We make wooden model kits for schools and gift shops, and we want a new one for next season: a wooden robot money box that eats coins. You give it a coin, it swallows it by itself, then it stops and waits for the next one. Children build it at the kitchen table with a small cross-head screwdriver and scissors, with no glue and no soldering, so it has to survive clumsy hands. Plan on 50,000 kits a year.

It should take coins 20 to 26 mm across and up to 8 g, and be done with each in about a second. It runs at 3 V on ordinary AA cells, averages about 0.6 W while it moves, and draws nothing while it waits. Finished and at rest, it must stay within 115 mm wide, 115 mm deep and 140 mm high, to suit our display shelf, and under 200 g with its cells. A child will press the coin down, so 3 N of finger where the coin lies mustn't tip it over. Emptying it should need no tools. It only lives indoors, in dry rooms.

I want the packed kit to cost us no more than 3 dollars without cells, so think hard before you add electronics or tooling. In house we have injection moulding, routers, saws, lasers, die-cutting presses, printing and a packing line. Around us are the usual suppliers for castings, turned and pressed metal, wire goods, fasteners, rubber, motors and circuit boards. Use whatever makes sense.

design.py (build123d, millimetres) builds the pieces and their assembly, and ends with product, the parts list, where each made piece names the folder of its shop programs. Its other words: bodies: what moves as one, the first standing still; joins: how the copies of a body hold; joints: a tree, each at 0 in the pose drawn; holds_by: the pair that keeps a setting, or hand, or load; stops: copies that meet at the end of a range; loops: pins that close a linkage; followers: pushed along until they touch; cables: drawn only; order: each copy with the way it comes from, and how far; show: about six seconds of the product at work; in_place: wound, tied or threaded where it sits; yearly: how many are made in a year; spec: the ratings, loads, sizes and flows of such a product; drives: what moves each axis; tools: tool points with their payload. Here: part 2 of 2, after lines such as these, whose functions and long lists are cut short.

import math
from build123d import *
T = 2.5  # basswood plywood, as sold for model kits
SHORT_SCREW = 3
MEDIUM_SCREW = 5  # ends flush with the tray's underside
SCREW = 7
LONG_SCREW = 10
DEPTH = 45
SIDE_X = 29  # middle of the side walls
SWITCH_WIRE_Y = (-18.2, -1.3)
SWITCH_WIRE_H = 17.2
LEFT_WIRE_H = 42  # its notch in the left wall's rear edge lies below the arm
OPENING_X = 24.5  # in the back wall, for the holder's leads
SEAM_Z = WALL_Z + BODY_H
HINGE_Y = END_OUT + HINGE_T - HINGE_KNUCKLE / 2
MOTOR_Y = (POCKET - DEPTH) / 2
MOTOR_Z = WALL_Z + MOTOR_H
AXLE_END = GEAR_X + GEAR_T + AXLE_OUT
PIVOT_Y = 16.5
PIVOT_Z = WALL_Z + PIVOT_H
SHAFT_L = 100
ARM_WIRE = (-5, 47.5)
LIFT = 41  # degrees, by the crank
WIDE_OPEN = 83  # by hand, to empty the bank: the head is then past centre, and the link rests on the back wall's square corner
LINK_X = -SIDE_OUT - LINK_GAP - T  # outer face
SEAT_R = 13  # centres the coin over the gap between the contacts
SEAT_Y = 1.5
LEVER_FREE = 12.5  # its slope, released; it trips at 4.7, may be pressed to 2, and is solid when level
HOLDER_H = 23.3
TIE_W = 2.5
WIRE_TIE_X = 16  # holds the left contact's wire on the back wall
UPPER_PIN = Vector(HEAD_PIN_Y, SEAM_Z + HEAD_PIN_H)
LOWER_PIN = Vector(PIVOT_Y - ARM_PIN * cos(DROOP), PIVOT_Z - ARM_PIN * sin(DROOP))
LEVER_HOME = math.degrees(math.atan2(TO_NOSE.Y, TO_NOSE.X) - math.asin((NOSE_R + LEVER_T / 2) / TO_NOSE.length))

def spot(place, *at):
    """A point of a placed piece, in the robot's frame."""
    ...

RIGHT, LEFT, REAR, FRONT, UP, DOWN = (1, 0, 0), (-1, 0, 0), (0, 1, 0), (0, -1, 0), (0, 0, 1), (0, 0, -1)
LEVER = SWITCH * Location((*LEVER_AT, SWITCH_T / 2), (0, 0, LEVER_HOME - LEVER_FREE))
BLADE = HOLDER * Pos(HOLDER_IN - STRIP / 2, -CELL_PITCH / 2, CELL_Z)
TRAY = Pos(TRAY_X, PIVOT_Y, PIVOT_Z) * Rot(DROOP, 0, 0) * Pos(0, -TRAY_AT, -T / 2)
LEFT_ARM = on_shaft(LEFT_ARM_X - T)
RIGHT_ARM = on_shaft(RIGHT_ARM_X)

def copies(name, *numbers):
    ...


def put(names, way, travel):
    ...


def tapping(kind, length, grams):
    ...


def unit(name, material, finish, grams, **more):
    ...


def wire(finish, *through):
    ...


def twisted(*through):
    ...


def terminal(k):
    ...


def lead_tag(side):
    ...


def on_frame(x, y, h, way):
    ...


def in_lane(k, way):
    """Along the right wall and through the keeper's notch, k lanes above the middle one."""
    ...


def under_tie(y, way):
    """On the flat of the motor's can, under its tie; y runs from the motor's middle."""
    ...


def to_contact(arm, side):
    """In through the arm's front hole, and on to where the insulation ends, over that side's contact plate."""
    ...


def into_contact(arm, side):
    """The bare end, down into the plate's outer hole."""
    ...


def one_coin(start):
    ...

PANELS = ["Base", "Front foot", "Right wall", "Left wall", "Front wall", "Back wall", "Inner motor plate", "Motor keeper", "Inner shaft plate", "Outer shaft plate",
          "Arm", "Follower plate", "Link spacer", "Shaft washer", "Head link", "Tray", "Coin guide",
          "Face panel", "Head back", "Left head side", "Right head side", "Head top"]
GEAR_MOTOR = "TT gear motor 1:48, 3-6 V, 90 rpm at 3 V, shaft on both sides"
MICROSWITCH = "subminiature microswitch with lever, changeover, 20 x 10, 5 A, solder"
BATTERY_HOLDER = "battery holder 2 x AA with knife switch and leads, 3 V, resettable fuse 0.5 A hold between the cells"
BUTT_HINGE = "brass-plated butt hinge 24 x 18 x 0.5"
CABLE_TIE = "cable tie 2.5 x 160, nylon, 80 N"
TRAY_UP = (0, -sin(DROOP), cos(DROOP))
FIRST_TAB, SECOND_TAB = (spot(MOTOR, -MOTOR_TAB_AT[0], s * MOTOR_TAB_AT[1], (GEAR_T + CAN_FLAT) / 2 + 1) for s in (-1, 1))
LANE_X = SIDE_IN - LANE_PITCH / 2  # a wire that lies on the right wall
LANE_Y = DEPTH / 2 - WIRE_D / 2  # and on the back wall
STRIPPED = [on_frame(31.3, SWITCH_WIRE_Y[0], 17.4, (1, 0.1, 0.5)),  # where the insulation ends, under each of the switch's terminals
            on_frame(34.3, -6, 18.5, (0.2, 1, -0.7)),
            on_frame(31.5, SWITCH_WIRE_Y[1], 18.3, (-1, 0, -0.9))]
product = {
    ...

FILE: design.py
    "pieces": {
        **{name: {"folder": name.lower().replace(" ", "_"), "material": "plywood", "finish": "plywood"} for name in PANELS},
        "Contact plate": {"folder": "contact_plate", "material": "steel DC01", "finish": "nickel"},
        "Arm shaft": {"folder": "arm_shaft", "material": "steel C45", "finish": "nickel"},
        "Link pin": {"folder": "link_pin", "material": "cold-heading steel C10C", "finish": "nickel"},
        "Retaining ring": {"folder": "retaining_ring", "material": "LDPE", "finish": "#f8902c plastic"},
        "Short screw": tapping("washer head", SHORT_SCREW, 0.17),
        "Medium screw": tapping("washer head", MEDIUM_SCREW, 0.23),
        "Screw": tapping("washer head", SCREW, 0.28),
        "Long screw": tapping("pan head", LONG_SCREW, 0.33),
        "Motor gearbox": unit(GEAR_MOTOR, "abs", "yellow plastic", 11.5),
        "Motor can": unit(GEAR_MOTOR, "zinc steel", "zinc steel", 15.5),
        "Motor end cap": unit(GEAR_MOTOR, "nylon", "black plastic", 2),
        "Motor terminals": unit(GEAR_MOTOR, "brass", "brass", 0.04),
        "Motor strap": unit(GEAR_MOTOR, "pc", "clear", 0.4, flexible=True),
        "Motor shaft": unit(GEAR_MOTOR, "nylon", "white plastic", 1),
        "Switch case": unit(MICROSWITCH, "pbt", "black plastic", 1.3),
        "Switch terminals": unit(MICROSWITCH, "brass", "silver-plated", 0.14),
        "Switch lever": unit(MICROSWITCH, "stainless steel 301", "stainless steel", 0.15),
        "Battery holder": unit(BATTERY_HOLDER, "pp", "black plastic", 5.5),
        "Holder contacts": unit(BATTERY_HOLDER, "spring steel, brass plated", "brass", 1.6, flexible=True),  # only the springs give, not their plates and rivets
        "Holder fuse": unit(BATTERY_HOLDER, "hdpe, nickel plated", "nickel", 0.02),
        "Knife switch": unit(BATTERY_HOLDER, "steel, nickel plated", "nickel", 0.5),
        "Cell": {"bought": "CELL AA", "grams": 23},
        "Hinge fixed leaf": unit(BUTT_HINGE, "steel", "brass", 1.3),
        "Hinge moving leaf": unit(BUTT_HINGE, "steel", "brass", 0.9),
        "Motor tie": unit(CABLE_TIE, "pa66", "natural white nylon", 0.3, flexible=True),
        "Cable tie": unit(CABLE_TIE, "pa66", "natural white nylon", 0.12, flexible=True),
    },
    # The shaft and the link pins with their rings, and the shaft washers, are free to turn; each is listed with one body
    "bodies": {
        "frame": ["Base-1"],
        "crank": ["Motor shaft-1", "Inner shaft plate-1", "Outer shaft plate-1", *copies("Screw", 10, 11)],
        "arms": [*copies("Arm", 1, 2), "Link spacer-1", *copies("Follower plate", 1, 2), "Tray-1", "Coin guide-1", *copies("Contact plate", 1, 2),
                 *copies("Screw", *range(12, 16)), *copies("Medium screw", 1, 2), *copies("Short screw", 3, 4, 5, 6), "Link pin-1", "Retaining ring-3"],
        "link": ["Head link-1"],
        "head": ["Face panel-1", "Head back-1", "Left head side-1", "Right head side-1", "Head top-1", "Hinge moving leaf-1",
                 *copies("Screw", *range(16, 20)), *copies("Short screw", 7, 8, 11, 12), "Link pin-2", "Retaining ring-4"],
        "lever": ["Switch lever-1"],
        "blade": ["Knife switch-1"],
    },
    "joins": [
        ["Retaining ring-1", "Arm shaft-1", "press"],
        ["Retaining ring-2", "Arm shaft-1", "press"],
        ["Retaining ring-5", "Arm shaft-1", "press"],
        ["Retaining ring-3", "Link pin-1", "press"],
        ["Retaining ring-4", "Link pin-2", "press"],
        ["Motor tie-1", "Motor can-1", "tie"],
        ["Motor tie-1", "Motor keeper-1", "tie"],
        ["Cable tie-1", "Back wall-1", "tie"],
        ["Cell-1", "Battery holder-1", "snap"],
        ["Cell-2", "Battery holder-1", "snap"],
    ],
    "joints": [
        {"name": "crank", "type": "hinge", "on": "frame", "moves": "crank", "at": [AXLE_END, MOTOR_Y, MOTOR_Z], "axis": RIGHT},
        {"name": "arms", "type": "hinge", "on": "frame", "moves": "arms", "at": [0, PIVOT_Y, PIVOT_Z], "axis": LEFT, "range": [0, WIDE_OPEN]},
        # Link and head go no further than the loop takes them: the head opens 39 degrees by the crank and 93 by hand
        {"name": "link", "type": "hinge", "on": "arms", "moves": "link", "at": [LINK_X, LOWER_PIN.X, LOWER_PIN.Y], "axis": RIGHT},
        {"name": "head", "type": "hinge", "on": "frame", "moves": "head", "at": [0, HINGE_Y, SEAM_Z], "axis": LEFT},
        {"name": "home switch", "type": "hinge", "on": "frame", "moves": "lever", "at": spot(LEVER, 0, 0, 0), "axis": RIGHT, "range": [-LEVER_HOME, LEVER_FREE - LEVER_HOME]},
        {"name": "knife switch", "type": "hinge", "on": "frame", "moves": "blade", "at": spot(BLADE, 0, 0, 0), "axis": LEFT, "range": [0, 60], "holds_by": ["Knife switch-1", "Holder contacts-1"]},  # under its rivet
    ],
    "loops": [{"between": ["link", "head"], "at": [LINK_X, UPPER_PIN.X, UPPER_PIN.Y], "axis": RIGHT}],
    "followers": [
        {"joint": "arms", "between": ["Follower plate-2", "Outer shaft plate-1"], "toward": -1},  # by weight; the other follower plate runs clear of the crank
        {"joint": "home switch", "between": ["Switch lever-1", "Inner shaft plate-1"], "toward": 1},
    ],
    "stops": [
        {"joint": "arms", "at": 0, "between": ["Left head side-1", "Left wall-1"]},  # the head rests on both side walls
        {"joint": "arms", "at": WIDE_OPEN, "between": ["Head link-1", "Back wall-1"]},
    ],
    # Torques at 3 V, half of those at 6 V
    "drives": [{"joint": "crank", "by": ["Motor gearbox-1", "Motor shaft-1"], "rated": 0.02, "peak": 0.04, "speed": 540, "brake": False}],
    "tools": [{"on": "Tray-1", "at": spot(TRAY, 0, SEAT_Y, T), "payload_kg": 0.008}],
    # One rail: two AA cells, 3 V, 0.15 A running and 0.5 A stalled; the holder's knife switch opens it between the cells.
    # There is no board. The motor's driver is the microswitch, which is also the home sensor; the contact plates sense the coin.
    # A resettable fuse lies between the cells. It carries the stall, and trips when a coin or a wrongly twisted lead shorts them.
    # Whatever bridges the plates or the switch's terminals has the motor in series,
    # and the motor's own tabs are shut in its pocket, out of the coins' reach.
    #   holder plus -> terminal 1 (common)
    #   terminal 3 (made at home) -> right contact plate -> coin -> left contact plate -> first motor tab
    #   terminal 2 (made away from home) -> first motor tab
    #   second motor tab -> holder minus
    # Bare ends are twisted through the tabs and through the plates' outer holes; their turns are left out
    "cables": [
        wire("red plastic",  # holder plus to terminal 1
             ("frame", lead_tag(1), FRONT),
             on_frame(OPENING_X + 0.3, DEPTH / 2, HOLDER_H + 1, (0.05, -1, -0.1)),
             on_frame(25.3, 12, 23, (0.1, -1, -0.1)),
             *in_lane(1, FRONT),
             on_frame(LANE_X - 0.1, -12, 22.4, (0, -1, -0.1)),
             on_frame(LANE_X - 0.3, -17.3, 19.6, (0.15, -0.6, -1)),
             on_frame(SIDE_X + 0.4, SWITCH_WIRE_Y[0], SWITCH_WIRE_H - 0.3, RIGHT),
             STRIPPED[0]),
        twisted(STRIPPED[0], ("frame", terminal(0), (0.2, 0.35, 1))),
        wire("black plastic",  # holder minus to the second motor tab
             ("frame", lead_tag(-1), FRONT),
             on_frame(OPENING_X + 0.3, DEPTH / 2, HOLDER_H - 1.3, (0.05, -1, -0.05)),
             on_frame(25.3, 12, 21.4, (0.1, -1, -0.05)),
             *in_lane(0, FRONT),
             on_frame(LANE_X - 0.1, -10.5, 20.9, (0, -1, -0.1)),
             on_frame(26.2, -15.1, 16, (-0.2, -0.1, -1)),
             *under_tie(-4, DOWN),
             ("frame", SECOND_TAB, (0.1, -0.3, -1))),
        twisted(("frame", terminal(2), (-0.15, 0, -1)), STRIPPED[2]),
        wire("red plastic",  # terminal 2 to the first motor tab; it stays in the motor's pocket, and its slack is left out
             STRIPPED[2],
             on_frame(SIDE_X, SWITCH_WIRE_Y[1] - 0.3, SWITCH_WIRE_H, (-1, -0.15, -0.2)),
             *under_tie(5.4, DOWN),
             ("frame", FIRST_TAB, (0.1, -0.1, -1))),
        twisted(("frame", terminal(1), (0, 0.3, -1)), STRIPPED[1]),
        wire("red plastic",  # terminal 3 along the right arm to its contact plate
             STRIPPED[1],
             on_frame(35.2, -1.5, 17.2, (0.1, 1, 0)),
             on_frame(35.8, 6, 28.5, (0, 0.2, 1)),
             on_frame(36.3, 11, 43.5, (0, 1, 1)),
             ("arms", spot(RIGHT_ARM, 0.8 - ARM_WIRE[0], -5, -3.6), (0.1, 0.25, 1)),
             ("arms", spot(RIGHT_ARM, -ARM_WIRE[0], 0, T / 2), RIGHT),
             ("arms", spot(RIGHT_ARM, 2.6, -3, T + 2), (-0.1, -1, -0.6)),
             ("arms", spot(RIGHT_ARM, -15, -3.8, T + 1.2), FRONT),
             ("arms", spot(RIGHT_ARM, 6 - ARM_WIRE[1], -0.5, T + 2.6), FRONT),
             *to_contact(RIGHT_ARM, 1)),
        into_contact(RIGHT_ARM, 1),
        wire("red plastic",  # the first motor tab, along right and back wall, through the left wall and along the left arm, to its contact plate; 260 long
             ("frame", FIRST_TAB, (-0.1, -0.3, 1)),
             *under_tie(3.7, UP),
             on_frame(26.3, -7, 15.8, (0.25, 0.3, 1)),
             *in_lane(-1, REAR),
             on_frame(LANE_X, 8.5, 19.8, (0, 1, 0.15)),
             on_frame(LANE_X, 17, 29, (0, 0.45, 1)),
             on_frame(25, 21, 39, (-0.7, 0.3, 1)),
             *[on_frame(x, LANE_Y, LEFT_WIRE_H, LEFT) for x in (WIRE_TIE_X + TIE_W, -SIDE_X)],
             on_frame(-33.4, 21.8, 47, (-0.1, 0, 1)),
             ("arms", spot(LEFT_ARM, -ARM_WIRE[0], 0.2, T / 2), (-1, -0.25, 0.1)),
             ("arms", spot(LEFT_ARM, -ARM_WIRE[0], -6.5, -4.7), (-0.25, 0, -1)),
             ("arms", (-47, 19.5, 38.5), (-0.2, -0.3, -1)),
             ("arms", (-50, 11, 24.5), (-0.2, -0.8, -1)),
             ("arms", (-51.5, -1.5, 17.5), FRONT),
             ("arms", (-51, -16, 25.5), (0.1, -1, 1)),
             ("arms", (-47.5, -27.5, 43), (0.35, -0.45, 1)),
             *to_contact(LEFT_ARM, -1)),
        into_contact(LEFT_ARM, -1),
    ],
    "order": [
        put("Right wall-1", UP, 10),
        put(["Switch case-1", "Switch terminals-1", "Switch lever-1"], RIGHT, 20),
        put(copies("Long screw", 1, 2), RIGHT, 20),
        put(["Motor gearbox-1", "Motor can-1", "Motor end cap-1", "Motor terminals-1", "Motor strap-1", "Motor shaft-1"], LEFT, 30),
        {"group": "motor pocket", "steps": [put("Inner motor plate-1", UP, 10), put("Motor keeper-1", REAR, 15), put("Screw-1", REAR, 15)]},
        put("@motor pocket", LEFT, 40),
        put("Screw-2", RIGHT, 20),
        {"put": ["Motor tie-1"], "in_place": "tied"},
        put("Front wall-1", FRONT, 20),
        put(copies("Screw", 3, 5), FRONT, 15),
        put("Left wall-1", REAR, 55),
        put("Screw-4", FRONT, 15),
        put("Back wall-1", REAR, 20),
        put(copies("Screw", 6, 7, 8, 9), REAR, 15),
        put(["Battery holder-1", "Holder contacts-1", "Holder fuse-1", "Knife switch-1"], REAR, 20),
        put(copies("Short screw", 1, 2), REAR, 25),
        {"put": ["Cable tie-1"], "in_place": "tied"},
        put("Base-1", DOWN, 20),
        put("Front foot-1", UP, 15),
        put(copies("Screw", 20, 21, 22), DOWN, 15),
        put("Inner shaft plate-1", RIGHT, 15),
        put("Outer shaft plate-1", RIGHT, 15),
        put(copies("Screw", 10, 11), RIGHT, 15),
        put("Arm shaft-1", LEFT, 100),
        put("Shaft washer-1", LEFT, 25),
        put("Shaft washer-2", RIGHT, 25),
        put("Retaining ring-5", RIGHT, 25),
        {"group": "left arm", "steps": [put("Link pin-1", RIGHT, 10), put("Head link-1", LEFT, 20), put("Link spacer-1", LEFT, 20), put("Arm-1", LEFT, 20), put("Retaining ring-3", LEFT, 15)]},
        put("@left arm", LEFT, 30),
        put("Retaining ring-1", LEFT, 15),
        {"group": "tray", "steps": [put("Tray-1", UP, 10), put(copies("Contact plate", 1, 2), TRAY_UP, 10), put(copies("Short screw", 3, 4, 5, 6), TRAY_UP, 15),
                                    put("Coin guide-1", TRAY_UP, 10), put(copies("Medium screw", 1, 2), TRAY_UP, 15)]},
        put("@tray", RIGHT, 90),
        put("Screw-14", LEFT, 15),
        {"group": "right arm", "steps": [put("Follower plate-2", RIGHT, 10), put("Follower plate-1", RIGHT, 10), put("Arm-2", RIGHT, 10), put(copies("Screw", 12, 13), RIGHT, 15)]},
        put("@right arm", RIGHT, 30),
        put("Screw-15", RIGHT, 15),
        put("Retaining ring-2", RIGHT, 15),
        {"group": "head", "steps": [put("Face panel-1", UP, 10), put(["Left head side-1", "Right head side-1"], REAR, 15), put(copies("Screw", 16, 17), FRONT, 15),
                                    put("Head back-1", REAR, 15), put(copies("Screw", 18, 19), REAR, 15)]},
        put("@head", UP, 30),
        put(["Hinge fixed leaf-1", "Hinge moving leaf-1"], REAR, 20),
        put(copies("Short screw", 9, 10, 11, 12), REAR, 15),
        put("Link pin-2", LEFT, 25),
        {"put": ["Retaining ring-4"], "path": [[12, 0, 0], [0, 0, 55]]},
        put("Head top-1", UP, 15),
        put(copies("Short screw", 7, 8), UP, 15),
        put("Cell-1", REAR, 25),
        put("Cell-2", REAR, 25),
    ],
    "show": one_coin(0) + one_coin(360),
    "spec": {
        "size": [SHAFT_L, None, 120],
        "grams": 167,
        "volts": 3,
        "watts": 0.6,
        "loads": [{"on": "Tray-1", "newtons": 3, "way": DOWN, "at": spot(TRAY, 0, SEAT_Y - SEAT_R + 10, T)}],  # a finger on a 20 mm coin, which lies furthest forward
        "work": [{"drive": "crank", "by": "motor", "out": "arms", "travel": LIFT, "newtons": 5, "rated": 40}],  # an 8 g coin on the tray
    },
}
